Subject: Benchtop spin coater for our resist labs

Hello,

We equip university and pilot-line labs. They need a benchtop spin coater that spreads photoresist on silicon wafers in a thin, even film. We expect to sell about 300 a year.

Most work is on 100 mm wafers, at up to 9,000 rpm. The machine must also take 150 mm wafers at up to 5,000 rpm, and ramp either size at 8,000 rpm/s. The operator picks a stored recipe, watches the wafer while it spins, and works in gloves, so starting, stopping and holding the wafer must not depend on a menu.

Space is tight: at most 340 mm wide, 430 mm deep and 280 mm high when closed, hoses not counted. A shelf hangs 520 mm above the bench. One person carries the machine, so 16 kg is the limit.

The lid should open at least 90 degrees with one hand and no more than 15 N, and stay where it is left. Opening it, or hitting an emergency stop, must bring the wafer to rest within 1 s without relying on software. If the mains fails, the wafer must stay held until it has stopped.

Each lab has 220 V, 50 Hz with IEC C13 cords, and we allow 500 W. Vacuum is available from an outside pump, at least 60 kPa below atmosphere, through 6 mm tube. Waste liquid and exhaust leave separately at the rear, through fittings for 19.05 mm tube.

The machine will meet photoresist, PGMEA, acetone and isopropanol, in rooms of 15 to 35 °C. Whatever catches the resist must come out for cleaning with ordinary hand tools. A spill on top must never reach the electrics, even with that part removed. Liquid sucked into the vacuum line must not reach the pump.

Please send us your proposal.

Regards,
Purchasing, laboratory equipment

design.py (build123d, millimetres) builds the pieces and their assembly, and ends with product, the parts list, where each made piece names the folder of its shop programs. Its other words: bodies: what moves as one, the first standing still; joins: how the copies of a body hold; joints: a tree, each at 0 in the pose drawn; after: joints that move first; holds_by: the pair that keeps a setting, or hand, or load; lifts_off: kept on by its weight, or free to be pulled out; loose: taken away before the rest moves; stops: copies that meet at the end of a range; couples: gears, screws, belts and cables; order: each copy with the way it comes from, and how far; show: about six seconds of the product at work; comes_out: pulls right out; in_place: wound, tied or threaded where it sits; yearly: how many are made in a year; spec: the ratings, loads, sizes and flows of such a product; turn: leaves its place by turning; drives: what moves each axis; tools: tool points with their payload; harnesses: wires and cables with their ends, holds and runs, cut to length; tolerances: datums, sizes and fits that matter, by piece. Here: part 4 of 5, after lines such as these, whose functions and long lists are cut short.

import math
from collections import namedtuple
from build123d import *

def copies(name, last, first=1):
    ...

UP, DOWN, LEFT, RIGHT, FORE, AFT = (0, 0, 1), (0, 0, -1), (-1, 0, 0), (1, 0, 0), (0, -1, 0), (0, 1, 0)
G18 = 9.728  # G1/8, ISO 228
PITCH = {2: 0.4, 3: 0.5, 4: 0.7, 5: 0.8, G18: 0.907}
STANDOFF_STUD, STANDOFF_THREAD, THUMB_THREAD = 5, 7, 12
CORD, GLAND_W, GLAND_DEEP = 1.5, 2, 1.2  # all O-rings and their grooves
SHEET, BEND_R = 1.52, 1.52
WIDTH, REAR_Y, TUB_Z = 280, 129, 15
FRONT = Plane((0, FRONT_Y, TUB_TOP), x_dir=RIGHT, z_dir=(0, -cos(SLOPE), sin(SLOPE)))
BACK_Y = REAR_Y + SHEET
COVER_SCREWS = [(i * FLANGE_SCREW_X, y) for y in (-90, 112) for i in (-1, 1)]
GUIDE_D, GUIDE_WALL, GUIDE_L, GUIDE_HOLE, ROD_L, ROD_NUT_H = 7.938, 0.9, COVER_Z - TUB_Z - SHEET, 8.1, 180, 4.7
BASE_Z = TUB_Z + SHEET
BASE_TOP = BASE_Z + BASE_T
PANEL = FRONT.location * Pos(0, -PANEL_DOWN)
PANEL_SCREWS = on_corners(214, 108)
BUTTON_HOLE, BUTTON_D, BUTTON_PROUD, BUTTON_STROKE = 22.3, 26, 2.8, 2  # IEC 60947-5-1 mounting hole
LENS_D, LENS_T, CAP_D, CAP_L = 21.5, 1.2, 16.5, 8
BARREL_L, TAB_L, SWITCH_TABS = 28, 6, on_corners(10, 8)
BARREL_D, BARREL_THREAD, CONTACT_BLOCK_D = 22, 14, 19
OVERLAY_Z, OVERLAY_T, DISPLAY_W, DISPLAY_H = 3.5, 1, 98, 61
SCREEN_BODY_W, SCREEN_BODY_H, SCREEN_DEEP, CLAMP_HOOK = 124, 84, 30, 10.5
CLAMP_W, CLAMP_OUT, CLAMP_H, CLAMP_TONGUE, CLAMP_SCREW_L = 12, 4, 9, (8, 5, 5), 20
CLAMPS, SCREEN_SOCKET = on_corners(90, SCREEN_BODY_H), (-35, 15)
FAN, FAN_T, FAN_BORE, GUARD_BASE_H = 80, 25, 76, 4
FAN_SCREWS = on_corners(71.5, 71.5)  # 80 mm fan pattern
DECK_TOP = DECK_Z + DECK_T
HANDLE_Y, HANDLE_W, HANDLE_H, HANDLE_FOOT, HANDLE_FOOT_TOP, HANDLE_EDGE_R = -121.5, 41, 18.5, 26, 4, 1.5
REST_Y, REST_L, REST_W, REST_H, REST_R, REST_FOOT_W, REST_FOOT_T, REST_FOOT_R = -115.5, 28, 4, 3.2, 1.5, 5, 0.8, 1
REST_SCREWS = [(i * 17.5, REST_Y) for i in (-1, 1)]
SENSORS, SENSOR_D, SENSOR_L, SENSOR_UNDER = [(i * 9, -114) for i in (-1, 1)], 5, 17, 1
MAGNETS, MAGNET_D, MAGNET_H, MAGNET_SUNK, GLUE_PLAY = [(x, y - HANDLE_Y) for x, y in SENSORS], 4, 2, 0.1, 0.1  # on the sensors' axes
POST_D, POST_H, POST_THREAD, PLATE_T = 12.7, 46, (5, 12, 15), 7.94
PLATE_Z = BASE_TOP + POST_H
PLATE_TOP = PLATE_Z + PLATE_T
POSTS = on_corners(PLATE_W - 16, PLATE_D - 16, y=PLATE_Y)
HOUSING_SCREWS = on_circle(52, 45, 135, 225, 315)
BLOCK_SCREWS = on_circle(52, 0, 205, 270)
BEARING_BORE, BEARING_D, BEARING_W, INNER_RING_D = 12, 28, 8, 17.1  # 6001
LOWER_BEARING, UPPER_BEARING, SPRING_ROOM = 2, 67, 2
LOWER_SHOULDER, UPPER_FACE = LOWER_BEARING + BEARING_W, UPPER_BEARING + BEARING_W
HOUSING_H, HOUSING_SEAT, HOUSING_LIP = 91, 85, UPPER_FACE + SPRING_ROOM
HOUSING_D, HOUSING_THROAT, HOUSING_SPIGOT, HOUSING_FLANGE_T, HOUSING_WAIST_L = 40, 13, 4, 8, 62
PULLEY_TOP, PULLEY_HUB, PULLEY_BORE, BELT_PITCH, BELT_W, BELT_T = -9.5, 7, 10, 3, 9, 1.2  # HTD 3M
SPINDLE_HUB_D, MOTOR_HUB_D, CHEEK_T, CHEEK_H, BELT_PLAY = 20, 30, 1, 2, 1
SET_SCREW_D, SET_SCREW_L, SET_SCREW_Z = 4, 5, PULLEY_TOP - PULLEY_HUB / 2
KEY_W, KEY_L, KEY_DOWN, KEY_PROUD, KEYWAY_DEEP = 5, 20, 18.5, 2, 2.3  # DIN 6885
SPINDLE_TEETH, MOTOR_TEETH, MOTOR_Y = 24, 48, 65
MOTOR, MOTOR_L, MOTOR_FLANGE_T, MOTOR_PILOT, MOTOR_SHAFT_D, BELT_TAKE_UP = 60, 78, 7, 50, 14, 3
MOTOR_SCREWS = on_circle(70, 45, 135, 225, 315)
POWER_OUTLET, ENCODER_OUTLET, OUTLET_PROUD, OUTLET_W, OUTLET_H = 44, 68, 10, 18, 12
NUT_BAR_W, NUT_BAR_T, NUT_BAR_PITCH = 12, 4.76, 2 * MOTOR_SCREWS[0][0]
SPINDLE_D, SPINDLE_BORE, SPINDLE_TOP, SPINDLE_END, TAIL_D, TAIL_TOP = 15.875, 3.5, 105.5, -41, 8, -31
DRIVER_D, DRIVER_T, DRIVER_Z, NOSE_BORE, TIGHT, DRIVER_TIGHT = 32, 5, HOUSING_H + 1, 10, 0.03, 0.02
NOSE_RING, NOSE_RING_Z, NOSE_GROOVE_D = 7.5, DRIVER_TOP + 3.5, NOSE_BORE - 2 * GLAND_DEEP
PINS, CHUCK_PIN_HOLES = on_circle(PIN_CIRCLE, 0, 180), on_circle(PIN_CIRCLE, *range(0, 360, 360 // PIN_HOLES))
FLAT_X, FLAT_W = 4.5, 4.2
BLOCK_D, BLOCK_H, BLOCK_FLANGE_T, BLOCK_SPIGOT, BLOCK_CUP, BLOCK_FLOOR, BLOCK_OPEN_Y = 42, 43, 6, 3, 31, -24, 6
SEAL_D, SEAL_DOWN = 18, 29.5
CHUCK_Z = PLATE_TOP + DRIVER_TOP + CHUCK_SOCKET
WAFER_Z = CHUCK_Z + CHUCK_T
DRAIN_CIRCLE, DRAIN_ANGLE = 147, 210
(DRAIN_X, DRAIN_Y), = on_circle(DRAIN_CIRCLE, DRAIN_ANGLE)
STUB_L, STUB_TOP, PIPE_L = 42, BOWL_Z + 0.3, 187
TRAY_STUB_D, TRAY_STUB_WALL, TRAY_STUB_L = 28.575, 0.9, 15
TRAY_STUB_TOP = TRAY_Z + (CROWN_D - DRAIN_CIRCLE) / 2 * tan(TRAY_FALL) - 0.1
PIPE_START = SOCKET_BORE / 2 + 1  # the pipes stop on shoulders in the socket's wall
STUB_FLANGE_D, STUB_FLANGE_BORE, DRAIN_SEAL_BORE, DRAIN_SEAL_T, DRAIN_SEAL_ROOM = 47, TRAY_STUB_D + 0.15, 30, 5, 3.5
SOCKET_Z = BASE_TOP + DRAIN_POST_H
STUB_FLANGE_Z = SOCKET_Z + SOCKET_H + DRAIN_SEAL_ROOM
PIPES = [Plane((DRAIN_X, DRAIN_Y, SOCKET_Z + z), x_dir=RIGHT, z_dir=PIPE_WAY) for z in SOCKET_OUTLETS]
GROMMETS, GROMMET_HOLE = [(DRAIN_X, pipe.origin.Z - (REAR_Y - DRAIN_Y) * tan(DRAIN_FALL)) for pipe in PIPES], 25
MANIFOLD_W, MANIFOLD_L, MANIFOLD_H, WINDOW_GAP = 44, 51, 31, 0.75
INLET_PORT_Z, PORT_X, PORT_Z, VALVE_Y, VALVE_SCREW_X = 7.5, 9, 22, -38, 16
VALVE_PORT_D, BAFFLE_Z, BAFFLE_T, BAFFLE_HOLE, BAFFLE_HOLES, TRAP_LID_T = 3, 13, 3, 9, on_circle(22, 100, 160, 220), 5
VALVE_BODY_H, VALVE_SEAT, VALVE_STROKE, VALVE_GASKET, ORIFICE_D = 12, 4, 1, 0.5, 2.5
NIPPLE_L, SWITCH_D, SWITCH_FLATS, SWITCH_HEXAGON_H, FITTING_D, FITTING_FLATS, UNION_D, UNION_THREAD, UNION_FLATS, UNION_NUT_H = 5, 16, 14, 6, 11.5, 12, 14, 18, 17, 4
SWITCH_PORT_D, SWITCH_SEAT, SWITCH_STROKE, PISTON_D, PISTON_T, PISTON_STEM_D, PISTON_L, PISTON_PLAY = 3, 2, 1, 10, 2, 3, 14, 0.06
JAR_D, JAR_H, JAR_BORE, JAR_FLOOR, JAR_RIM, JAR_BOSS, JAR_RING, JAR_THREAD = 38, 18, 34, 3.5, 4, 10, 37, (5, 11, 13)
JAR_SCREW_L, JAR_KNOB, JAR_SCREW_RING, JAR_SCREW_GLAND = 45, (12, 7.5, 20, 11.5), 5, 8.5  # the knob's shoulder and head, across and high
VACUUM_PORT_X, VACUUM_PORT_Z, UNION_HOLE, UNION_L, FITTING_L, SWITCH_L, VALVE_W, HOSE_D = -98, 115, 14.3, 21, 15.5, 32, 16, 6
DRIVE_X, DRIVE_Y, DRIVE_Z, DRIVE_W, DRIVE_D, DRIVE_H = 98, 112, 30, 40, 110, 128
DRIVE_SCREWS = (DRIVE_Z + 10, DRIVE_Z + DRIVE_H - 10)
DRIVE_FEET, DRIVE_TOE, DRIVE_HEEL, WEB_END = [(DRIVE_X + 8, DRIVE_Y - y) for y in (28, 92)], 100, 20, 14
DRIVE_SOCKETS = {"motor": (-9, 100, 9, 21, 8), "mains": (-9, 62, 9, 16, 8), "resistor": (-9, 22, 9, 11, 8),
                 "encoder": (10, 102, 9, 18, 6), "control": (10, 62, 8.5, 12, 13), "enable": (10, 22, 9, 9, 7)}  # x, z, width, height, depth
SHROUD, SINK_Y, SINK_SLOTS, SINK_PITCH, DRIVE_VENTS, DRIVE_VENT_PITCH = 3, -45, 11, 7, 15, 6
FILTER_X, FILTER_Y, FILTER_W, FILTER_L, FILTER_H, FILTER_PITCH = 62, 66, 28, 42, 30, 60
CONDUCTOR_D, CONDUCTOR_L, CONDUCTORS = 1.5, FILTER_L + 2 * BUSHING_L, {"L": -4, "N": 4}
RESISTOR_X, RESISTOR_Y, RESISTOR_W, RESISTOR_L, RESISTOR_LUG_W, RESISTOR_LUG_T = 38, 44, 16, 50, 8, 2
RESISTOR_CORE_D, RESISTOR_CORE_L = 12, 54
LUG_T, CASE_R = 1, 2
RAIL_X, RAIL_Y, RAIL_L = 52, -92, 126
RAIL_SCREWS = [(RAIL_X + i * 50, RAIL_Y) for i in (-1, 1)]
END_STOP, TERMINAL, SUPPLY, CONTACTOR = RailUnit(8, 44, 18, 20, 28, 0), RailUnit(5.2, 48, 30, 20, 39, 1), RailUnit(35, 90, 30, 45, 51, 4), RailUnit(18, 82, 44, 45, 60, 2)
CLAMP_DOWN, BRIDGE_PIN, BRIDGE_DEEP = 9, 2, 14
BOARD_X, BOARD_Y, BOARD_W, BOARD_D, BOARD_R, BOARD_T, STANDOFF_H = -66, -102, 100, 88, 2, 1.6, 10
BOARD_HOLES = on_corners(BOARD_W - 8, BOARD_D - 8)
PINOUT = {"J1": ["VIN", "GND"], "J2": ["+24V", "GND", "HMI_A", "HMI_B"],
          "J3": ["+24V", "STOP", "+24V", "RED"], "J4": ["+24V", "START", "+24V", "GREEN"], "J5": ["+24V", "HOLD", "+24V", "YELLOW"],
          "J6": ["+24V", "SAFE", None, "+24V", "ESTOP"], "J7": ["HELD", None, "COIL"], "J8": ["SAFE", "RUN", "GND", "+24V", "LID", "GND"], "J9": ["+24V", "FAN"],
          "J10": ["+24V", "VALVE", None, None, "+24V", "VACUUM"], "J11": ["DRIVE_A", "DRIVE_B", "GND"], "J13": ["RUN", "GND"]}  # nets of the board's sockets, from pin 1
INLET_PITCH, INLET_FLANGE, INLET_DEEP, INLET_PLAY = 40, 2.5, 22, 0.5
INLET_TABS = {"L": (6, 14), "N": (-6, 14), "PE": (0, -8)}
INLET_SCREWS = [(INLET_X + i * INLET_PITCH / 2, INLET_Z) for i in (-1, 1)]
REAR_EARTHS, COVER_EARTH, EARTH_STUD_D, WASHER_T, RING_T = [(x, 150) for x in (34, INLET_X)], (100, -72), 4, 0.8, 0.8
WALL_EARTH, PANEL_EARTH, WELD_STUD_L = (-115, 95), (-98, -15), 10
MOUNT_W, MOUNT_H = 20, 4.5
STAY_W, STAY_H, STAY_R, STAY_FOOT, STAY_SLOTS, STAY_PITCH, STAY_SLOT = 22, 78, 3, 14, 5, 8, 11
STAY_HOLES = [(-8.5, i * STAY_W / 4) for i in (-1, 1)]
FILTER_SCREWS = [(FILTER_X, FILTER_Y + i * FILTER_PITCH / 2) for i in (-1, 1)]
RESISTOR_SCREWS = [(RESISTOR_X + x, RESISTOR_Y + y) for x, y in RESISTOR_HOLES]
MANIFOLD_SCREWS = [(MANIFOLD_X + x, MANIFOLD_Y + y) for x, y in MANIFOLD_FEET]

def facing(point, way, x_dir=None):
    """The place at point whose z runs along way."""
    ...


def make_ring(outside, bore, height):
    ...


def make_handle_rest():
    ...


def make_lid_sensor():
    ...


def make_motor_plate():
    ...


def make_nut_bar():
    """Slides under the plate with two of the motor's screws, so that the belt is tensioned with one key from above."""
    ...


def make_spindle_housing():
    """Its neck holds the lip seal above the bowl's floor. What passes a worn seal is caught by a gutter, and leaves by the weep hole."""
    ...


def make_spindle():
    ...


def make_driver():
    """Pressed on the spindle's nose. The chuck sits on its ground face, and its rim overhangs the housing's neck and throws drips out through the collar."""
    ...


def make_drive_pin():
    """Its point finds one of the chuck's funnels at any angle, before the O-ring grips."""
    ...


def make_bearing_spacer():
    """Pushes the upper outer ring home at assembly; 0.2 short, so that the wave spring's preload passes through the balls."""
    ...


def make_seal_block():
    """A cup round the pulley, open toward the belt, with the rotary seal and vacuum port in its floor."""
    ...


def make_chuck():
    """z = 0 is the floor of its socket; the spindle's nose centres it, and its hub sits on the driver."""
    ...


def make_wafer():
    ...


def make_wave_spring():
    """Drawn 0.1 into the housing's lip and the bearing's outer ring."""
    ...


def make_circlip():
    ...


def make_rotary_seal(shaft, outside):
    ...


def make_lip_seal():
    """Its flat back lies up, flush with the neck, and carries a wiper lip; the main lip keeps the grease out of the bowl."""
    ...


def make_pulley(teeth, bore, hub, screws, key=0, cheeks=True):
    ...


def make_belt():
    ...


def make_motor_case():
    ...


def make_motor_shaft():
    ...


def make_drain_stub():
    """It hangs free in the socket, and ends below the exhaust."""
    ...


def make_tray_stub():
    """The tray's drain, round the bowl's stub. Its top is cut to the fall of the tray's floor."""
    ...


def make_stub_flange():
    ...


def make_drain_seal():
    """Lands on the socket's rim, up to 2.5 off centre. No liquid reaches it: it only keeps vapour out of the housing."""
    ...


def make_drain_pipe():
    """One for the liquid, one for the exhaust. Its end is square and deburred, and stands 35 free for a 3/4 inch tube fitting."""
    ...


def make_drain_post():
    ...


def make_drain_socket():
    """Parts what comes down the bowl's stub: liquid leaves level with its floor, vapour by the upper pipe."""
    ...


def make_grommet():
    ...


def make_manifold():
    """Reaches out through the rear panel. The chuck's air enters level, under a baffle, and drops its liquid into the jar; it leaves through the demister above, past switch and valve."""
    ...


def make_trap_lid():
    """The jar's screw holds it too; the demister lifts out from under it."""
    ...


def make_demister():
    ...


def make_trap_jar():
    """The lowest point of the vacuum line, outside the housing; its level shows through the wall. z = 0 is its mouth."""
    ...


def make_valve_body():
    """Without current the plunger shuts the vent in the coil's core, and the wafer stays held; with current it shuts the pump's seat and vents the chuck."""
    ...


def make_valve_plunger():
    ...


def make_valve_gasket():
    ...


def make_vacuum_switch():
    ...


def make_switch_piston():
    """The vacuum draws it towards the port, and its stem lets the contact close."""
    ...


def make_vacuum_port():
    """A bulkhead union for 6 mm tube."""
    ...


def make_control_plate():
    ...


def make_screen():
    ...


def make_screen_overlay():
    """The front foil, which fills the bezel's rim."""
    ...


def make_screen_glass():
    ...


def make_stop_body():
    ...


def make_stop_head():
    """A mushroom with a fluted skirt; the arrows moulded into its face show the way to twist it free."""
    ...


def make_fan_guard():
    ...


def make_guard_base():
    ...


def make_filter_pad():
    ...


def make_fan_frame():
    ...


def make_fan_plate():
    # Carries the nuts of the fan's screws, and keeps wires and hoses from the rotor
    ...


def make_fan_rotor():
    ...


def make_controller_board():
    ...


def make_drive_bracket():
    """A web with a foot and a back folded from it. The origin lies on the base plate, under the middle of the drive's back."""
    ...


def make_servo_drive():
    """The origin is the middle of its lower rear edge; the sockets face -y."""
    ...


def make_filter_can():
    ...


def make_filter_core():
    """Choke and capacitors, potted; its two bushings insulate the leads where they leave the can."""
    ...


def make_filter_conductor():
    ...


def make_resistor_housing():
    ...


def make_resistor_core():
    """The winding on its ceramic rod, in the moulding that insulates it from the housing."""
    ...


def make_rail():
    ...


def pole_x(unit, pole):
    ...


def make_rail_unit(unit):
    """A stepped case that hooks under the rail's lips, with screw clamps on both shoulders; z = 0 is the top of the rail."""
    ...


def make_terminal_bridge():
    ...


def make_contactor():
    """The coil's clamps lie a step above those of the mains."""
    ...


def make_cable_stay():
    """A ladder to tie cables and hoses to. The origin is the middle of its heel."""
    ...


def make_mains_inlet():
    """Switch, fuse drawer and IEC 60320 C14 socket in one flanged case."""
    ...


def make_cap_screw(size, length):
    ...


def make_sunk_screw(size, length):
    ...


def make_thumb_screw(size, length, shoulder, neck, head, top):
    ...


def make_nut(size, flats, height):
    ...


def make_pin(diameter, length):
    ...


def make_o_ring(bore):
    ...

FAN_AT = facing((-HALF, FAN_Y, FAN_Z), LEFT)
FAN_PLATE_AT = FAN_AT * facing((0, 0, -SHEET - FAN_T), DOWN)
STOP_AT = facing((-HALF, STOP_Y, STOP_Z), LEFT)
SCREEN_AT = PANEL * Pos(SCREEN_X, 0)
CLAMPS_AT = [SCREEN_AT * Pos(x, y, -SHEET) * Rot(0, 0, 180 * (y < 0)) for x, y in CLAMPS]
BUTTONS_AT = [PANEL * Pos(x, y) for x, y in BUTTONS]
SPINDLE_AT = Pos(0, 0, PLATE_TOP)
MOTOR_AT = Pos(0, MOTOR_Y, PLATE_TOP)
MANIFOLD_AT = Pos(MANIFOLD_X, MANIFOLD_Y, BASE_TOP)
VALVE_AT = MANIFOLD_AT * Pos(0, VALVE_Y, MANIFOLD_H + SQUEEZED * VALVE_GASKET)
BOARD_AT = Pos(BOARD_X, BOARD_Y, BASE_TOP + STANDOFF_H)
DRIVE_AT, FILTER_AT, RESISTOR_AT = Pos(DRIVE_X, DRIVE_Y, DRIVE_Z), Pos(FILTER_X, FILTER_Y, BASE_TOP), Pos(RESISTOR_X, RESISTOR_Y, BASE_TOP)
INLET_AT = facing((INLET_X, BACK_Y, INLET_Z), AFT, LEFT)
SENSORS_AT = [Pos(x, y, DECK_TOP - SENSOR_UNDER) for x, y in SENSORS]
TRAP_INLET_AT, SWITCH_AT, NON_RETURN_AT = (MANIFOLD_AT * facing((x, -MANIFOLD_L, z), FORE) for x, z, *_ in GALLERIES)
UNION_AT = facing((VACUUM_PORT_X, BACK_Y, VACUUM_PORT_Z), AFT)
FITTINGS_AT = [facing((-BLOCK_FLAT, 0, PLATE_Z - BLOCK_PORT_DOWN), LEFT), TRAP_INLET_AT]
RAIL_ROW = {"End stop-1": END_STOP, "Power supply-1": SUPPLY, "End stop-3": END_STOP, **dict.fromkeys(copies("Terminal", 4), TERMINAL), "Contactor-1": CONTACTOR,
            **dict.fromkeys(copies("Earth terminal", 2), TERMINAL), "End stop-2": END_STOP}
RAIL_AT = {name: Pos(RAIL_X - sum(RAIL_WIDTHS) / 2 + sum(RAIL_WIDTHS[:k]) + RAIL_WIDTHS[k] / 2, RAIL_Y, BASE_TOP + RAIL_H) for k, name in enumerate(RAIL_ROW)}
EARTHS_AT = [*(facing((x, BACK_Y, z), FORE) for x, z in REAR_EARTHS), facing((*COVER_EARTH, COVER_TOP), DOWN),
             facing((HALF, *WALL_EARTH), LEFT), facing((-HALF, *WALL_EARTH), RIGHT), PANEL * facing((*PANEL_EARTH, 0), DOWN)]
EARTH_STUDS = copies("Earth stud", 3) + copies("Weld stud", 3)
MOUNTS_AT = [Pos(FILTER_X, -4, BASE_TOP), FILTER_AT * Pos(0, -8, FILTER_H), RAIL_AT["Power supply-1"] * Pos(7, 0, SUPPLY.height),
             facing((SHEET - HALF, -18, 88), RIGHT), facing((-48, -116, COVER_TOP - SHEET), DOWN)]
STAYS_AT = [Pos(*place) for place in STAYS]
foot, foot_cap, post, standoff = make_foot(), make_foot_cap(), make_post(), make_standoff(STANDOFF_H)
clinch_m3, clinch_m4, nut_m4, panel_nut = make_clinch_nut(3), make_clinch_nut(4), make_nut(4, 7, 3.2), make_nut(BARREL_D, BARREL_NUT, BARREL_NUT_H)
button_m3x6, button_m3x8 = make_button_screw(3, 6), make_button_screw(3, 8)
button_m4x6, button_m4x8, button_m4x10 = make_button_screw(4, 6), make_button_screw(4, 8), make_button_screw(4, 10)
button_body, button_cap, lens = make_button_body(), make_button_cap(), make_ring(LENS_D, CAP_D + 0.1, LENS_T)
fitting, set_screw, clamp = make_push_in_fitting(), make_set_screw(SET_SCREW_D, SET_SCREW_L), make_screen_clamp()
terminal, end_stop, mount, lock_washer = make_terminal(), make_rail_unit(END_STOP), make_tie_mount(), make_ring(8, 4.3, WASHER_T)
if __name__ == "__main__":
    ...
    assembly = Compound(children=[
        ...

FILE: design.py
        *[Pos(x, HANDLE_Y + y, DECK_TOP + REST_H + MAGNET_SUNK) * make_pin(MAGNET_D, MAGNET_H) for x, y in MAGNETS],  # Lid magnet
        Pos(0, REST_Y, DECK_TOP) * make_handle_rest(),  # Handle rest-1
        *[Pos(x, y, DECK_TOP + REST_FOOT_T) * make_cap_screw(2, 6) for x, y in REST_SCREWS],  # Rest screw
        *[place * make_lid_sensor() for place in SENSORS_AT],  # Lid sensor
        *[Pos(x, y, BASE_TOP) * post for x, y in POSTS],  # Post
        *[facing((x, y, BASE_Z), DOWN) * make_sunk_screw(5, 16) for x, y in [*POSTS, (DRAIN_X, DRAIN_Y)]],  # Post screw
        Pos(0, 0, PLATE_Z) * make_motor_plate(),  # Motor plate-1
        *[Pos(x, y, PLATE_TOP) * make_cap_screw(5, 16) for x, y in POSTS],  # Plate screw
        SPINDLE_AT * make_spindle_housing(),  # Spindle housing-1
        *[SPINDLE_AT * Pos(x, y, HOUSING_FLANGE_T) * make_cap_screw(4, 14) for x, y in HOUSING_SCREWS],  # Housing screw
        SPINDLE_AT * make_spindle(),  # Spindle-1
        *[SPINDLE_AT * Pos(0, 0, z) * make_ring(INNER_RING_D, BEARING_BORE, BEARING_W) for z in (LOWER_BEARING, UPPER_BEARING)],  # Bearing inner ring
        *[SPINDLE_AT * Pos(0, 0, z) * make_ring(BEARING_D, INNER_RING_D + 0.1, BEARING_W) for z in (LOWER_BEARING, UPPER_BEARING)],  # Bearing outer ring
        SPINDLE_AT * Pos(0, 0, LOWER_SHOULDER) * make_bearing_spacer(),  # Bearing spacer-1
        SPINDLE_AT * Pos(0, 0, UPPER_FACE) * make_wave_spring(),  # Wave spring-1
        SPINDLE_AT * Pos(0, 0, LOWER_BEARING) * make_circlip(),  # Circlip-1
        SPINDLE_AT * facing((0, 0, HOUSING_H), DOWN) * make_lip_seal(),  # Lip seal-1
        SPINDLE_AT * Pos(0, 0, DRIVER_Z) * make_driver(),  # Driver-1
        *[SPINDLE_AT * Pos(x, y, DRIVER_Z) * make_drive_pin() for x, y in PINS],  # Drive pin
        SPINDLE_AT * Pos(0, 0, NOSE_RING_Z) * make_o_ring(NOSE_RING),  # Spindle O-ring-1
        Pos(0, 0, CHUCK_Z) * make_chuck(),  # Chuck-1
        Pos(0, 0, WAFER_Z) * make_wafer(),  # Wafer-1
        SPINDLE_AT * Pos(0, 0, PULLEY_TOP) * make_pulley(SPINDLE_TEETH, PULLEY_BORE, SPINDLE_HUB_D, (LEFT, RIGHT)),  # Spindle pulley-1
        *[SPINDLE_AT * facing((way[0] * (FLAT_X + SET_SCREW_L), 0, SET_SCREW_Z), way) * set_screw for way in (LEFT, RIGHT)],  # Set screw
        MOTOR_AT * make_motor_case(),  # Motor case-1
        MOTOR_AT * make_motor_shaft(),  # Motor shaft-1
        MOTOR_AT * Pos(0, 0, PULLEY_TOP) * make_pulley(MOTOR_TEETH, MOTOR_SHAFT_D, MOTOR_HUB_D, (RIGHT,), key=KEY_W, cheeks=False),  # Motor pulley-1
        MOTOR_AT * facing((MOTOR_SHAFT_D / 2 + KEY_PROUD + SET_SCREW_L, 0, SET_SCREW_Z), RIGHT) * set_screw,  # Set screw-3
        SPINDLE_AT * Pos(0, 0, PULLEY_TOP - PULLEY_HUB - CHEEK_T - BELT_PLAY) * make_belt(),  # Belt-1
        *[MOTOR_AT * Pos(x, y, MOTOR_FLANGE_T) * make_cap_screw(5, 20) for x, y in MOTOR_SCREWS],  # Motor screw
        *[MOTOR_AT * Pos(0, i * NUT_BAR_PITCH / 2, -PLATE_T - NUT_BAR_T) * make_nut_bar() for i in (-1, 1)],  # Nut bar
        Pos(0, 0, PLATE_Z) * make_seal_block(),  # Seal block-1
        Pos(0, 0, PLATE_Z - SEAL_DOWN) * make_rotary_seal(TAIL_D, SEAL_D),  # Rotary seal-1
        *[facing((x, y, PLATE_Z - BLOCK_FLANGE_T), DOWN) * make_cap_screw(4, 12) for x, y in BLOCK_SCREWS],  # Block screw
        *[place * fitting for place in FITTINGS_AT],  # Push-in fitting
        NON_RETURN_AT * fitting,  # Non-return fitting-1
        MANIFOLD_AT * make_manifold(),  # Manifold-1
        *[facing((x, y, BASE_Z), DOWN) * make_sunk_screw(5, 16) for x, y in MANIFOLD_SCREWS],  # Manifold screw
        *[MANIFOLD_AT * Pos(0, 0, z - GLAND_DEEP / 2) * make_o_ring(JAR_RING) for z in (0, MANIFOLD_H)],  # Jar O-ring
        MANIFOLD_AT * make_trap_jar(),  # Trap jar-1
        MANIFOLD_AT * Pos(0, 0, BAFFLE_Z + BAFFLE_T) * make_demister(),  # Demister-1
        MANIFOLD_AT * Pos(0, 0, MANIFOLD_H) * make_trap_lid(),  # Trap lid-1
        MANIFOLD_AT * Pos(0, 0, MANIFOLD_H + TRAP_LID_T - GLAND_DEEP / 2) * make_o_ring(JAR_SCREW_RING),  # Knob O-ring-1
        MANIFOLD_AT * Pos(0, 0, MANIFOLD_H + TRAP_LID_T) * make_thumb_screw(5, JAR_SCREW_L, *JAR_KNOB),  # Jar screw-1
        MANIFOLD_AT * Pos(0, VALVE_Y, MANIFOLD_H) * make_valve_gasket(),  # Valve gasket-1
        VALVE_AT * make_valve_body(),  # Valve body-1
        VALVE_AT * Pos(0, 0, VALVE_SEAT + VALVE_STROKE) * make_valve_plunger(),  # Valve plunger-1
        *[VALVE_AT * Pos(i * VALVE_SCREW_X, 0, VALVE_BODY_H) * make_cap_screw(3, 16) for i in (-1, 1)],  # Valve screw
        SWITCH_AT * make_vacuum_switch(),  # Vacuum switch-1
        SWITCH_AT * Pos(0, 0, SWITCH_SEAT + SWITCH_STROKE) * make_switch_piston(),  # Switch piston-1
        UNION_AT * make_vacuum_port(),  # Vacuum port-1
        facing((VACUUM_PORT_X, REAR_Y, VACUUM_PORT_Z), FORE) * make_nut(UNION_D, UNION_FLATS, UNION_NUT_H),  # Port nut-1
        Pos(DRAIN_X, DRAIN_Y, STUB_TOP - STUB_L) * make_drain_stub(),  # Drain stub-1
        Pos(DRAIN_X, DRAIN_Y, TRAY_STUB_TOP - TRAY_STUB_L) * Rot(0, 0, DRAIN_ANGLE) * make_tray_stub(),  # Tray stub-1
        Pos(DRAIN_X, DRAIN_Y, STUB_FLANGE_Z) * make_stub_flange(),  # Stub flange-1
        Pos(DRAIN_X, DRAIN_Y, SOCKET_Z) * make_drain_socket(),  # Drain socket-1
        Pos(DRAIN_X, DRAIN_Y, STUB_FLANGE_Z - DRAIN_SEAL_T) * make_drain_seal(),  # Drain seal-1
        *[pipe.location * facing((0, 0, PIPE_START + PIPE_L), DOWN) * make_drain_pipe() for pipe in PIPES],  # Drain pipe
        Pos(DRAIN_X, DRAIN_Y, BASE_TOP) * make_drain_post(),  # Drain post-1
        *[facing((x, BACK_Y, z), AFT) * make_grommet() for x, z in GROMMETS],  # Grommet
        PANEL * make_control_plate(),  # Control plate-1
        *[PANEL * Pos(x, y) * button_m3x6 for x, y in PANEL_SCREWS],  # Panel screw
        SCREEN_AT * make_screen(),  # Touch screen-1
        SCREEN_AT * Pos(0, 0, OVERLAY_Z) * make_screen_overlay(),  # Screen overlay-1
        SCREEN_AT * Pos(0, 0, OVERLAY_Z) * make_screen_glass(),  # Screen glass-1
        *[place * clamp for place in CLAMPS_AT],  # Screen clamp
        *[place * facing((0, CLAMP_OUT, -CLAMP_SCREW_L), DOWN) * make_cap_screw(3, CLAMP_SCREW_L) for place in CLAMPS_AT],  # Clamp screw
        *[place * button_body for place in BUTTONS_AT],  # Button body
        *[place * Pos(0, 0, BUTTON_PROUD) * button_cap for place in BUTTONS_AT],  # Button cap
        BUTTONS_AT[0] * Pos(0, 0, BUTTON_PROUD - LENS_T) * lens,  # Red lens-1
        BUTTONS_AT[1] * Pos(0, 0, BUTTON_PROUD - LENS_T) * lens,  # Green lens-1
        BUTTONS_AT[2] * Pos(0, 0, BUTTON_PROUD - LENS_T) * lens,  # Yellow lens-1
        *[place * facing((0, 0, -SHEET), DOWN) * panel_nut for place in [*BUTTONS_AT, STOP_AT]],  # Button nut
        STOP_AT * make_stop_body(),  # Emergency stop body-1
        STOP_AT * make_stop_head(),  # Emergency stop head-1
        FAN_AT * make_fan_guard(),  # Fan guard-1
        FAN_AT * make_guard_base(),  # Guard base-1
        FAN_AT * Pos(0, 0, GUARD_BASE_H) * make_filter_pad(),  # Filter pad-1
        FAN_AT * Pos(0, 0, -SHEET) * make_fan_frame(),  # Fan frame-1
        FAN_AT * Pos(0, 0, -SHEET) * make_fan_rotor(),  # Fan rotor-1
        *[FAN_AT * Pos(x, y, GUARD_BASE_H) * make_sunk_screw(4, 35) for x, y in FAN_SCREWS],  # Fan screw
        FAN_PLATE_AT * make_fan_plate(),  # Fan plate-1
        *[FAN_PLATE_AT * Pos(x, y, SHEET) * clinch_m4 for x, y in FAN_SCREWS],  # Fan nut
        BOARD_AT * make_controller_board(),  # Controller board-1
        *[BOARD_AT * Pos(x, y, -STANDOFF_H) * standoff for x, y in BOARD_HOLES],  # Standoff
        *[BOARD_AT * Pos(x, y, BOARD_T) * button_m3x6 for x, y in BOARD_HOLES],  # Board screw
        Pos(DRIVE_X, DRIVE_Y, BASE_TOP) * make_drive_bracket(),  # Drive bracket-1
        DRIVE_AT * make_servo_drive(),  # Servo drive-1
        *[facing((DRIVE_X, DRIVE_Y + SHEET, z), AFT) * button_m4x8 for z in DRIVE_SCREWS],  # Drive screw
        FILTER_AT * make_filter_can(),  # Mains filter-1
        FILTER_AT * make_filter_core(),  # Filter core-1
        *[FILTER_AT * Pos(x, 0, FILTER_H / 2) * make_filter_conductor() for x in CONDUCTORS.values()],  # Filter conductor
        RESISTOR_AT * make_resistor_housing(),  # Braking resistor-1
        RESISTOR_AT * make_resistor_core(),  # Resistor core-1
        *[Pos(x, y, BASE_TOP + RESISTOR_LUG_T) * button_m3x6 for x, y in RESISTOR_SCREWS],  # Resistor screw
        Pos(RAIL_X, RAIL_Y, BASE_TOP) * make_rail(),  # DIN rail-1
        *[Pos(x, y, BASE_TOP + SHEET) * button_m4x6 for x, y in DRIVE_FEET],  # Chassis screw
        *[Pos(x, y, BASE_TOP + LUG_T) * button_m4x6 for x, y in FILTER_SCREWS + RAIL_SCREWS],  # Chassis screw
        *[place * make_cable_stay() for place in STAYS_AT],  # Cable stay
        *[place * Pos(x, y, SHEET) * button_m4x6 for place in STAYS_AT for x, y in STAY_HOLES],  # Chassis screw
        *[RAIL_AT[name] * end_stop for name in copies("End stop", 3)],  # End stop
        RAIL_AT["Power supply-1"] * make_rail_unit(SUPPLY),  # Power supply-1
        *[RAIL_AT[name] * terminal for name in copies("Terminal", 4)],  # Terminal
        *[RAIL_AT[f"Terminal-{k}"] * Pos(TERMINAL.width / 2, 0, TERMINAL.height) * make_terminal_bridge() for k in (1, 3)],  # Terminal bridge
        *[RAIL_AT[name] * terminal for name in copies("Earth terminal", 2)],  # Earth terminal
        RAIL_AT["Contactor-1"] * make_contactor(),  # Contactor-1
        INLET_AT * make_mains_inlet(),  # Mains inlet-1
        *[facing((x, REAR_Y, z), FORE) * clinch_m3 for x, z in INLET_SCREWS],  # Inlet nut
        *[facing((x, BACK_Y + INLET_FLANGE, z), AFT) * button_m3x8 for x, z in INLET_SCREWS],  # Inlet screw
        *[place * make_pin(EARTH_STUD_D, 12) for place in EARTHS_AT[:3]],  # Earth stud
        *[place * Pos(0, 0, SHEET) * make_pin(EARTH_STUD_D, WELD_STUD_L) for place in EARTHS_AT[3:]],  # Weld stud
        *[place * Pos(0, 0, SHEET) * lock_washer for place in EARTHS_AT],  # Earth washer
        *[place * Pos(0, 0, SHEET + WASHER_T + RING_T) * nut_m4 for place in EARTHS_AT],  # Earth nut
        *[place * mount for place in MOUNTS_AT],  # Tie mount
    ])


# ---------------------------------------------------------------- Wiring and hoses

def point(place, x=0, y=0, z=0):
    return tuple((place * Pos(x, y, z)).position)


def middle(pins):
    return [sum(axis) / len(pins) for axis in zip(*pins.values())]


def end(copy, by, at, out, **more):
    return {"on": copy, "by": by, "at": at, "out": out, **more}


def socket(reference, **more):
    return {"board": "Controller board-1", "ref": reference, **more}


def drive_socket(name, by):
    x, z, *_ = DRIVE_SOCKETS[name]
    return end("Servo drive-1", by, point(DRIVE_AT, x, -DRIVE_D - SHROUD, z), FORE, row=UP)


def clamps(name, way, *poles, coil=False):
    """Ferrules in the screw clamps of a unit on the rail."""
    unit = RAIL_ROW[name]
    length, top = (unit.crown, unit.height) if coil else (unit.length, unit.shoulder)
    pins = {str(pole): point(RAIL_AT[name], pole_x(unit, pole), way[1] * length / 2, top - CLAMP_DOWN) for pole in poles or (1,)}
    return end(name, "ferrule", middle(pins), way, pins=pins)


def switch_tabs(copy, place, out):
    pins = {str(k): point(place, x, y, -BARREL_L - TAB_L) for k, (x, y) in enumerate(SWITCH_TABS, 1)}
    return end(copy, "solder", point(place, z=-BARREL_L - TAB_L), out, pins=pins)


def inlet_tab(name):
    return end("Mains inlet-1", "spade 4.8", point(INLET_AT, *INLET_TABS[name], -INLET_DEEP - 1), FORE)


def filter_leads(way, *poles):
    pins = {str(k): point(FILTER_AT, CONDUCTORS[pole], way[1] * CONDUCTOR_L / 2, FILTER_H / 2) for k, pole in enumerate(poles, 1)}
    return end("Filter core-1", "lead", middle(pins), way, pins=pins)


def motor_lead(height):
    return end("Motor case-1", "lead", point(MOTOR_AT, (MOTOR + OUTLET_PROUD) / 2, -OUTLET_W / 2, height), FORE)


def earth_ring(number, out, **more):
    return end(EARTH_STUDS[number - 1], "ring M4", point(EARTHS_AT[number - 1], z=SHEET + WASHER_T), out, **more)


def inline(by, at, out, harness, **more):
    """One half of a plug pair; the other ends that harness."""
    return {"by": by, "at": at, "out": out, "mates": f"{harness}.plug", **more}


def tie(number, along, bundle):
    return {"tie": f"Tie mount-{number}", "at": point(MOUNTS_AT[number - 1], z=MOUNT_H + bundle / 2), "along": along}


def stay_tie(number, side, height, bundle):
    """A tie round a rung of a cable stay."""
    x = side[0] * (bundle + SHEET) / 2 - SHEET / 2
    return {"tie": f"Cable stay-{number}", "at": point(STAYS_AT[number - 1], x, 0, height), "along": AFT}


def tube_tie(number, z, bundle):
    """A tie round a guide tube, on its inner side."""
    x, y = COVER_SCREWS[number - 1]
    return {"tie": f"Guide tube-{number}", "at": (x - math.copysign((GUIDE_D + bundle) / 2, x), y, z), "along": UP}


def dressed(*via, **more):
    return {"via": via, "dressed": True, **more}


def board_wires(reference, size, *targets):
    """Wires from the used pins of a socket, in turn, to targets (pin, colour, amps)."""
    pins = [(net, k) for k, net in enumerate(PINOUT[reference], 1) if net]
    return [[net, f"{reference}.{k}", to, f"{size} {colour}", amps] for (net, k), (to, colour, amps) in zip(pins, targets)]


def link(name, after, start, finish, way, *wire):
    """A single wire (net, size, amps)."""
    return {"name": name, "after": after, "ends": {"a": start, "b": finish}, "runs": [dressed("a", *way, "b")], "wires": [[wire[0], "a.1", "b.1", *wire[1:]]]}


def hose(name, material, after, start, finish, *way):
    return {"name": name, "after": after, "ends": {"a": start, "b": finish}, "runs": [["a", *way, "b"]],
            "cables": [{"kind": f"{material} hose 6x4", "d": HOSE_D, "from": "a", "to": "b"}]}


def fitting_end(copy, place, out):
    return end(copy, "fitting", point(place, z=FITTING_L), out)


def button_harness(number, reference, colour, *way):
    return {"name": f"{colour.capitalize()} button", "after": "Panel screw-4",
            "ends": {reference: socket(reference, keyed=f"{colour} housing"), "button": switch_tabs(f"Button body-{number}", BUTTONS_AT[number - 1], IN)},
            "runs": [{"via": [reference, *way, "button"], "cover": "ties"}],
            "wires": board_wires(reference, "AWG24", ("button.1", "orange", 0.01), ("button.2", "white", 0.01), ("button.3", "orange", 0.02), ("button.4", colour, 0.02))}


OUT, IN = tuple(FRONT.z_dir), tuple(-FRONT.z_dir)
LIVE, NEUTRAL, EARTH = "0.75 mm2 brown", "0.75 mm2 blue", "1 mm2 green-yellow"
ON_CHASSIS, ON_STAYS = "Board screw-4", "Chassis screw-10"
EARTH_PLUG, SENSOR_PLUG = (100, -130, 170), (-90, -116, 203)
SENSOR_LEADS = [(f"sensor{k}.{pin}", colour) for k in (1, 2) for pin, colour in enumerate(("brown", "black", "blue"), 1)]

# Supplies and loads
#   220 V 50 Hz, 1.8 A: C14 inlet with switch and 4 A fuse > filter > bridged terminals > 24 V supply (0.3 A), and > contactor > servo drive (1.5 A)
#   Servo drive > motor (1.6 A) and braking resistor; encoder (5 V) > drive
#   24 V, 0.65 of 1.5 A: supply > J1 of the board, fused 1.1 A > screen with RS-485 (J2), button lamps (J3 to J5), fan (J9), valve (J10)
#   Stop chain, without software: 24 V > emergency stop (J6) > first lid sensor (J8) > the drive's enable input (J13); when it opens, the drive brakes
#   Contactor's coil (J7): through the emergency stop too, but a capacitor keeps it in for about 1 s, until the drive has braked
#   The controller reads that chain, the stop's second contact and the second lid sensor, and drops the contactor if they disagree; RS-485 to the drive (J11)
#   Further inputs: three buttons (J3 to J5), vacuum switch (J10)
#   Earth: inlet > a stud of its own; rear panel > earth terminals > drive > motor, > cover, and > tub > control plate, each by a wire
#   Through bare metal: terminals > rail > base, filter, spindle housing, tray, bowl, drain, manifold and hatch; through serrated washers: deck
HARNESSES = [
    link("Inlet earth", "Earth washer-1", inlet_tab("PE"), earth_ring(1, DOWN), (0, (50, 84, 93), (39, 98, 98), (35, 120, 112)), "PE", EARTH),
    link("Inlet live", "Rear screw-6", inlet_tab("L"), filter_leads(AFT, "L"), (0, (58, 78, 108), (66, 76, 85), (70, 98, 58), (64, 104, 42)), "L", LIVE, 1.8),
    link("Inlet neutral", "Rear screw-6", inlet_tab("N"), filter_leads(AFT, "N"), (0, (68, 81, 108), (71, 78, 85), (74, 98, 58), (71, 104, 42)), "N", NEUTRAL, 1.8),
    {"name": "Mains", "after": "Tie mount-3",
     "ends": {"filter": filter_leads(FORE, "L", "N"), "stud": earth_ring(2, DOWN, after="Earth washer-2"), "l": clamps("Terminal-2", AFT), "n": clamps("Terminal-3", AFT), "pe": clamps("Earth terminal-1", AFT)},
     "holds": {"base": tie(1, FORE, 5), "top": tie(2, FORE, 2.6)},
     "runs": [dressed("filter", 0, "base"), dressed("stud", 0, (58, 110, 131), (49, 70, 126), (50, 72, 86), (58, 80, 62), "top", 0, (62, 32, 50), "base"),
              dressed("base", 0, (56, -38, 42), "l"), dressed("base", 0, (62, -38, 42), "n"), dressed("base", 0, (72, -30, 35), (89, -44, 46), "pe")],
     "wires": [["L1", "filter.1", "l.1", LIVE, 1.8], ["N1", "filter.2", "n.1", NEUTRAL, 1.8], ["PE", "stud.1", "pe.1", EARTH]]},
    {"name": "Supply feed", "after": ON_CHASSIS,
     "ends": {"supply": clamps("Power supply-1", FORE, 1, 2), "l": clamps("Terminal-1", FORE), "n": clamps("Terminal-3", FORE)},
     "runs": [dressed("supply", 0, (30, -153, 51), (52, -140, 51), "l"), dressed("supply", 0, (32, -159, 47), (61, -142, 47), "n")],
     "wires": [["L1", "l.1", "supply.2", LIVE, 0.3], ["N1", "n.1", "supply.1", NEUTRAL, 0.3]]},
    {"name": "Contactor feed", "after": ON_CHASSIS,
     "ends": {"contactor": clamps("Contactor-1", FORE, 1, 2), "l": clamps("Terminal-2", FORE), "n": clamps("Terminal-4", FORE)},
     "runs": [dressed("contactor", 0, (70, -153, 63), (57, -140, 57), "l"), dressed("contactor", 0, (72, -149, 57), (67, -138, 51), "n")],
     "wires": [["L1", "l.1", "contactor.2", LIVE, 1.5], ["N1", "n.1", "contactor.1", NEUTRAL, 1.5]]},
    {"name": "Drive feed", "after": ON_CHASSIS,
     "ends": {"drive": drive_socket("mains", "pluggable 5.08 3"), "contactor": clamps("Contactor-1", AFT, 1, 2), "pe": clamps("Earth terminal-2", AFT)},
     "runs": [dressed("drive", 0, (83, -28, 80), "contactor"), dressed("drive", 0, (95, -32, 82), (97, -46, 58), "pe")],
     "wires": [["L2", "contactor.2", "drive.1", LIVE, 1.5], ["N2", "contactor.1", "drive.2", NEUTRAL, 1.5], ["PE", "pe.1", "drive.3", EARTH]]},
    # The cover's two leads end in plugs beside the drip tray, which are joined before the cover is let down
    {"name": "Earth riser", "after": "Tie mount-4",
     "ends": {"rail": clamps("Earth terminal-2", FORE), "plug": inline("bullet", EARTH_PLUG, DOWN, "Cover earth")}, "holds": {"tube": tube_tie(2, 110, 2.6)},
     "runs": [dressed("rail", 0, (108, -134, 58), (118, -100, 80), "tube", 0, "plug")],
     "wires": [["PE", "rail.1", "plug.1", EARTH]]},
    {"name": "Cover earth", "after": "@cover",
     "ends": {"stud": earth_ring(3, FORE, after="Earth washer-3"), "plug": inline("bullet", EARTH_PLUG, UP, "Earth riser")},
     "runs": [dressed("stud", 0, (100, -120, 210), "plug")],
     "wires": [["PE", "stud.1", "plug.1", EARTH]]},

    link("Tub earth", ON_CHASSIS, clamps("Earth terminal-1", FORE), earth_ring(4, DOWN, after="Earth washer-4"), (0, (94, -141, 45), (116, -143, 38), (131, -128, 38), (135, -117, 52)), "PE", EARTH),
    link("Panel earth", "Earth washer-6", earth_ring(5, DOWN, after="Earth washer-5"), earth_ring(6, tuple(-FRONT.y_dir)), (0, (-135, -118, 50), (-128, -142, 32), (-114, -176, 36), (-101, -187, 56)), "PE", EARTH),
    {"name": "Resistor", "after": ON_CHASSIS,
     "ends": {"drive": drive_socket("resistor", "pluggable 5.08 2"), "resistor": end("Resistor core-1", "lead", point(RESISTOR_AT, 0, -RESISTOR_CORE_L / 2, RESISTOR_W / 2), FORE, row=RIGHT)},
     "runs": [dressed("drive", 0, (78, -23, 54), (56, -20, 50), (41, -8, 36), "resistor")],
     "wires": [[net, f"drive.{k}", f"resistor.{k}", "AWG20 white silicone 600 V", 0.7] for k, net in enumerate(("BUS", "BRAKE"), 1)]},
    {"name": "Motor", "after": ON_STAYS,
     "ends": {"drive": drive_socket("motor", "pluggable 5.08 4"), "motor": motor_lead(POWER_OUTLET)},
     "holds": {"stay": stay_tie(1, LEFT, POWER_OUTLET, 5.6)}, "runs": [["drive", 100, (64, -48, 125), "stay", 74, "motor"]],
     "cables": [{"kind": "4x0.5 cable", "d": 5.6, "from": "drive", "to": "motor",
                 "cores": [["U", "1", "1", "brown", 1.6], ["V", "2", "2", "black", 1.6], ["W", "3", "3", "grey", 1.6], ["PE", "4", "4", "green-yellow"]]}]},
    {"name": "Encoder", "after": ON_STAYS,
     "ends": {"drive": drive_socket("encoder", "D-sub 9"), "motor": motor_lead(ENCODER_OUTLET)},
     "holds": {"stay": stay_tie(1, LEFT, ENCODER_OUTLET, 4.4)}, "runs": [["drive", 145, (75, -76, 138), (41, -38, 144), "stay", 74, "motor"]],
     "cables": [{"kind": "4x0.14 screened twisted-pair cable", "d": 4.4, "from": "drive", "to": "motor",
                 "cores": [["ENC_5V", "1", "1", "red", 0.15], ["ENC_0V", "2", "2", "black", 0.15], ["DATA+", "3", "3", "blue", 0.02], ["DATA-", "4", "4", "white", 0.02]]}]},
    {"name": "24 V", "after": ON_CHASSIS,
     "ends": {"J1": socket("J1"), "supply": clamps("Power supply-1", AFT, 1, 2)},
     "runs": [dressed("J1", 0, (-22, -60, 64), (-7, -44, 57), (5, -33, 52), "supply", cover="twisted")],
     "wires": board_wires("J1", "AWG20", ("supply.1", "red", 0.65), ("supply.2", "black", 0.65))},
    {"name": "Drive control", "after": ON_CHASSIS,
     "ends": {"J7": socket("J7"), "J11": socket("J11"), "J13": socket("J13"), "coil": clamps("Contactor-1", FORE, 1, 2, coil=True),
              "drive": drive_socket("control", "RJ45"), "enable": drive_socket("enable", "pluggable 3.81 2")},
     "holds": {"top": tie(3, RIGHT, 6.5)},
     "runs": [["J11", 88, (-16, -103, 76), "top", 130, (75, -86, 100), (107, -55, 97), "drive"],
              dressed("J7", 0, (-14, -87, 78), "top", 0, (56, -102, 88), (66, -130, 84), "coil"),
              dressed("J13", 0, (-19, -118, 72), (-6, -99, 84), "top", 0, (66, -79, 95), (96, -74, 95), (116, -60, 78), (111, -36, 54), "enable")],
     "wires": [*board_wires("J7", "AWG22", ("coil.1", "violet", 0.1), ("coil.2", "grey", 0.1)), *board_wires("J13", "AWG24", ("enable.1", "yellow", 0.01), ("enable.2", "black", 0.01))],
     # Modbus RJ45: pin 4 is D1, the plus line, which the transceiver calls A; 5 is D0 and 8 the common
     "cables": [{"kind": "3x0.14 screened twisted-pair cable", "d": 4.2, "from": "J11", "to": "drive",
                 "cores": [[net, str(k), pin, colour, 0.03] for k, (net, pin, colour) in enumerate(zip(PINOUT["J11"], "458", ("blue", "white", "brown")), 1)]}]},
    {"name": "Vacuum control", "after": ON_STAYS,
     "ends": {"J10": socket("J10"), "valve": end("Valve body-1", "lead", point(VALVE_AT, 6, -VALVE_W / 2, 20), FORE, row=RIGHT),
              "switch": end("Vacuum switch-1", "lead", point(SWITCH_AT, z=SWITCH_L), FORE, row=RIGHT)},
     "holds": {"stay": stay_tie(2, RIGHT, POWER_OUTLET + STAY_PITCH, 3.6)},
     "runs": [["J10", 75, (-86, -56, 70), "stay", 105, (-79, 20, 76), (-77, 48, 50), "switch"], ["stay", 135, (-81, 30, 82), (-80, 75, 75), "valve"]],
     "wires": board_wires("J10", "AWG24", ("valve.1", "red", 0.11), ("valve.2", "black", 0.11), ("switch.1", "brown", 0.01), ("switch.2", "white", 0.01))},
    {"name": "Fan", "after": "Tie mount-4",
     "ends": {"J9": socket("J9"), "fan": end("Fan frame-1", "lead", point(FAN_AT, -FAN / 2, -20, -FAN_T + 2), FORE, row=UP)}, "holds": {"wall": tie(4, AFT, 2.8)},
     "runs": [{"via": ["J9", 95, (-120, -62, 80), "wall", 45, "fan"], "cover": "twisted"}],
     "wires": board_wires("J9", "AWG24", ("fan.1", "red", 0.09), ("fan.2", "black", 0.09))},
    {"name": "Emergency stop", "after": "Tie mount-4",
     "ends": {"J6": socket("J6"), "stop": switch_tabs("Emergency stop body-1", STOP_AT, RIGHT)},
     "runs": [{"via": ["J6", 130, (-102, -104, 90), (-84, -104, 130), "stop"], "cover": "ties"}],
     "wires": board_wires("J6", "AWG22", ("stop.1", "orange", 0.1), ("stop.2", "violet", 0.1), ("stop.3", "orange", 0.01), ("stop.4", "white", 0.01))},
    button_harness(1, "J3", "red", 105, (-90, -120, 85), (-80, -118, 114)),
    button_harness(2, "J4", "green", 75, (-66, -122, 80)),
    button_harness(3, "J5", "yellow", 50, (-76.5, -132, 62)),
    {"name": "Screen", "after": "Panel screw-4",
     "ends": {"J2": socket("J2"), "screen": end("Touch screen-1", "pluggable 3.81 4", point(SCREEN_AT, *SCREEN_SOCKET, -SCREEN_DEEP - SHROUD), IN, row=RIGHT)},
     "runs": [{"via": ["J2", 85, (-28, -116, 78), (-17, -112, 98), "screen"], "cover": "twisted"}],
     "wires": board_wires("J2", "AWG22", ("screen.1", "red", 0.17), ("screen.2", "black", 0.17), ("screen.3", "white", 0.03), ("screen.4", "green", 0.03))},
    {"name": "Sensor riser", "after": "Tie mount-4",
     "ends": {"J8": socket("J8"), "plug": inline("JST SM 6", SENSOR_PLUG, LEFT, "Lid sensors", row=AFT)}, "holds": {"tube": tube_tie(1, 135, 4)},
     "runs": [{"via": ["J8", 105, "tube", 95, (-114, -94, 168), "plug"], "cover": "ties"}],
     "wires": board_wires("J8", "AWG26", *[(f"plug.{k}", colour, 0.02) for k, (_, colour) in enumerate(SENSOR_LEADS, 1)])},
    {"name": "Lid sensors", "after": "@cover",
     "ends": {"plug": inline("JST SM 6", SENSOR_PLUG, RIGHT, "Sensor riser", row=AFT),
              **{f"sensor{k}": end(f"Lid sensor-{k}", "lead", point(place, z=-SENSOR_L), DOWN, row=AFT) for k, place in enumerate(SENSORS_AT, 1)}},
     "holds": {"cover": tie(5, RIGHT, 4)},
     "runs": [{"via": ["plug", 35, "cover"], "cover": "ties"}, ["cover", 55, (-20, -115, 201), "sensor1"], ["cover", 80, (-22, -119, 196), (2, -116, 196), "sensor2"]],
     "wires": [[net, f"plug.{k}", lead, f"AWG26 {colour}", 0.02] for k, (net, (lead, colour)) in enumerate(zip(PINOUT["J8"], SENSOR_LEADS), 1)]},
    # The chuck's hose falls all the way from the seal block to the trap
    hose("Chuck hose", "PTFE", ON_STAYS, fitting_end("Push-in fitting-1", FITTINGS_AT[0], LEFT), fitting_end("Push-in fitting-2", TRAP_INLET_AT, FORE), 125, (-71, 14, 32.5), (-85, 52, 31)),
    hose("Pump hose", "PU", "Rear screw-6", fitting_end("Non-return fitting-1", NON_RETURN_AT, FORE), end("Vacuum port-1", "fitting", point(UNION_AT, z=-UNION_L), FORE),
         145, (-95, 64, 55), (-96, 55, 80), (-97, 72, 109)),
]


# ---------------------------------------------------------------- Product

def made(name, material, finish, **more):
    return {name: {"folder": name.lower().replace(" ", "_"), "material": material, "finish": finish, **more}}


def bought(name, finish, material, grams, **more):
    return {"bought": name, "finish": finish, "material": material, "grams": grams, **more}


def standard(name):
    return {"bought": name, "finish": STAINLESS, "material": "stainless steel 304"}


def thread(male, size, pitch, start, end):
    return {"male": male, "d": size, "pitch": pitch, "from": start, "to": end}


def hub_thread(start, end):
    return thread(False, SET_SCREW_D, PITCH[SET_SCREW_D], (start, 0, -PULLEY_HUB / 2), (end, 0, -PULLEY_HUB / 2))


def standoff_unit(height):
    return bought(f"hexagon standoff M3 x {height}, male and female", "brass", "brass", height / 5,
                  threads=[thread(True, 3, 0.5, (0, 0, 0), (0, 0, -STANDOFF_STUD)), thread(False, 3, 0.5, (0, 0, height), (0, 0, height - STANDOFF_THREAD))])


def thumb_screw(size, length, head, grams):
    return bought(f"knurled thumb screw M{size} x {length}, head {head}", STAINLESS, SS304, grams, threads=[thread(True, size, PITCH[size], (0, 0, THUMB_THREAD - length), (0, 0, -length))])


def put(what, way=None, travel=0):
    step = {"put": [what] if isinstance(what, str) else what}
    return {**step, "from": way, "travel": travel} if way else step


WHITE, BLACK, RUBBER, STAINLESS = "#eef0f3 paint", "#1c1d20 plastic", "black rubber", "stainless steel"
ALUMINIUM, STEEL, GALVANISED, SS304, EPDM = "aluminium 6061-T6", "steel DC01", "galvanised steel DX51D", "stainless steel 304", "rubber EPDM"
S235, SS17_4 = "mild steel S235", "stainless steel 17-4PH"
FOAM = "foam"
BUTTON_NAMES = ("stop button", "start button", "vacuum button")
LENSES = ("Red lens-1", "Green lens-1", "Yellow lens-1")
HINGE_UNIT = "adjustable friction torque hinge 42 x 30, die-cast zinc, 1.5 N m, with a stop at 105 degrees"
MOTOR_UNIT = "AC servo motor 220 V 200 W, 60 mm flange, 0.64 N m (1.9 peak), 6000 rpm at most, 17-bit encoder"
VALVE_UNIT = "3/2 vacuum solenoid valve 24 V 2.5 W, normally open, continuous duty, orifice 2.5, flanged, EPDM seals"
SCREEN_UNIT = "touch screen panel 136 x 95, 24 V 4 W, RS-485"
BUTTON_UNIT = "22 mm stainless push button switch, momentary, ring-lit 24 V"
STOP_UNIT = "22 mm emergency stop switch, 40 mm head, twist release, 2 NC, 24 V 3 A"
GUARD_UNIT = "80 mm fan guard with filter pad and snap-on cover"
FAN_UNIT = "axial fan 80 x 25 with brushless motor, 24 V 2 W"
FOOT_UNIT = "instrument foot 29 x 15, rubber bonded to a steel disc"
FILTER_UNIT = "mains filter 250 V 4 A, with leads"
RESISTOR_UNIT = "aluminium-housed braking resistor 100 ohm 50 W, with leads"
SWITCH_UNIT = "vacuum switch G1/8, 0 to -100 kPa, 24 V, with leads and sealing ring"
NIPPLE_THREADS = [thread(True, G18, PITCH[G18], (0, 0, 0), (0, 0, -NIPPLE_L))]
BARREL_THREADS = [thread(True, BARREL_D, 1, (0, 0, 0), (0, 0, -BARREL_THREAD))]

# Ratings
#   Chuck: the one fitted is for wafers of 100, which overhang it by 10 even at their flat, so that no resist is sucked under; it takes one of 150 to 6,000 rpm, and smaller ones need a smaller chuck
#   Speed: the belt's 48 : 24 turns 75 to 5,000 rpm of the motor into 150 to 10,000 rpm, and 0.64 N m into 0.3 N m
#   Ramp: chuck, 150 wafer, spindle and motor come to 1.4 kg cm2 at the spindle, so 10,000 rpm/s takes 0.15 N m, and friction 0.045
#   Open lid: 50 N at the handle against the stop are 45 MPa in the toughened glass at the clamp's edge, and 60 MPa of shear in the hinge's two lugs
#   Hinge's shoe: its screws at 3.5 N m clamp it with 7 kN, so it gaps at 18 N m opening and 8 closing; the hinge passes 1.5, and 11 with those 50 N
#   Lid sensors: 23 mT when shut, and 17 with the magnets 0.9 aside and 0.5 higher; they switch on in the last 2 of the handle's way, and off at 3, with the glass still 3 deep in the deck
#   Driver: 0.02 tight over 3.7, it holds 15 N m, and is drawn on or pulled off with 3 kN
#   Spills: the rim's slot drains into the drip tray, whose mouth is 4 wider than the deck's opening; the deck may stand 0.7 high or low, with the tray's seal squeezed 1.5
#   Drain: the gutter keeps 1.5 ml under a film of 0.5; the bowl's stub has 3.8 of room all round in the tray's and 7.5 in the socket, which leaves 390 mm2 round the exhaust's 214
#   Trap: the jar holds 12 ml, 18 below the outlet; an open chuck draws 0.5 l/s, which enters level at 10 m/s and passes the baffle at 2.6
product = {
    "name": "Benchtop wafer spin coater",
    "yearly": 300,
    "pieces": {
        **made("Tub", STEEL, WHITE),
        **made("Chin", STEEL, WHITE),
        **made("Front panel", STEEL, WHITE),
        **made("Control frame", STEEL, WHITE),
        **made("Rear panel", STEEL, WHITE),
        **made("Guide tube", S235, WHITE),
        **made("Floor hatch", GALVANISED, "zinc steel"),
        **made("Cover", STEEL, WHITE),
        **made("Cover nose", STEEL, WHITE),
        **made("Control plate", SS304, STAINLESS),
        **made("Seam gasket", FOAM, RUBBER),
        **made("Deck gasket", FOAM, RUBBER),
        **made("Base plate", ALUMINIUM, "aluminium"),
        **made("Deck", ALUMINIUM, WHITE),
        **made("Bowl gasket", FOAM, RUBBER),
        **made("Bowl", SS304, STAINLESS),
        **made("Lid seal", FOAM, "light grey rubber"),
        **made("Collar", SS304, STAINLESS),
        **made("Lid", "soda-lime glass", "clear"),  # it is chemically toughened after drilling
        **made("Handle", ALUMINIUM, WHITE),
        **made("Handle pad", EPDM, RUBBER),
        **made("Hinge pad", "PET", BLACK),
        **made("Backing plate", SS304, STAINLESS),
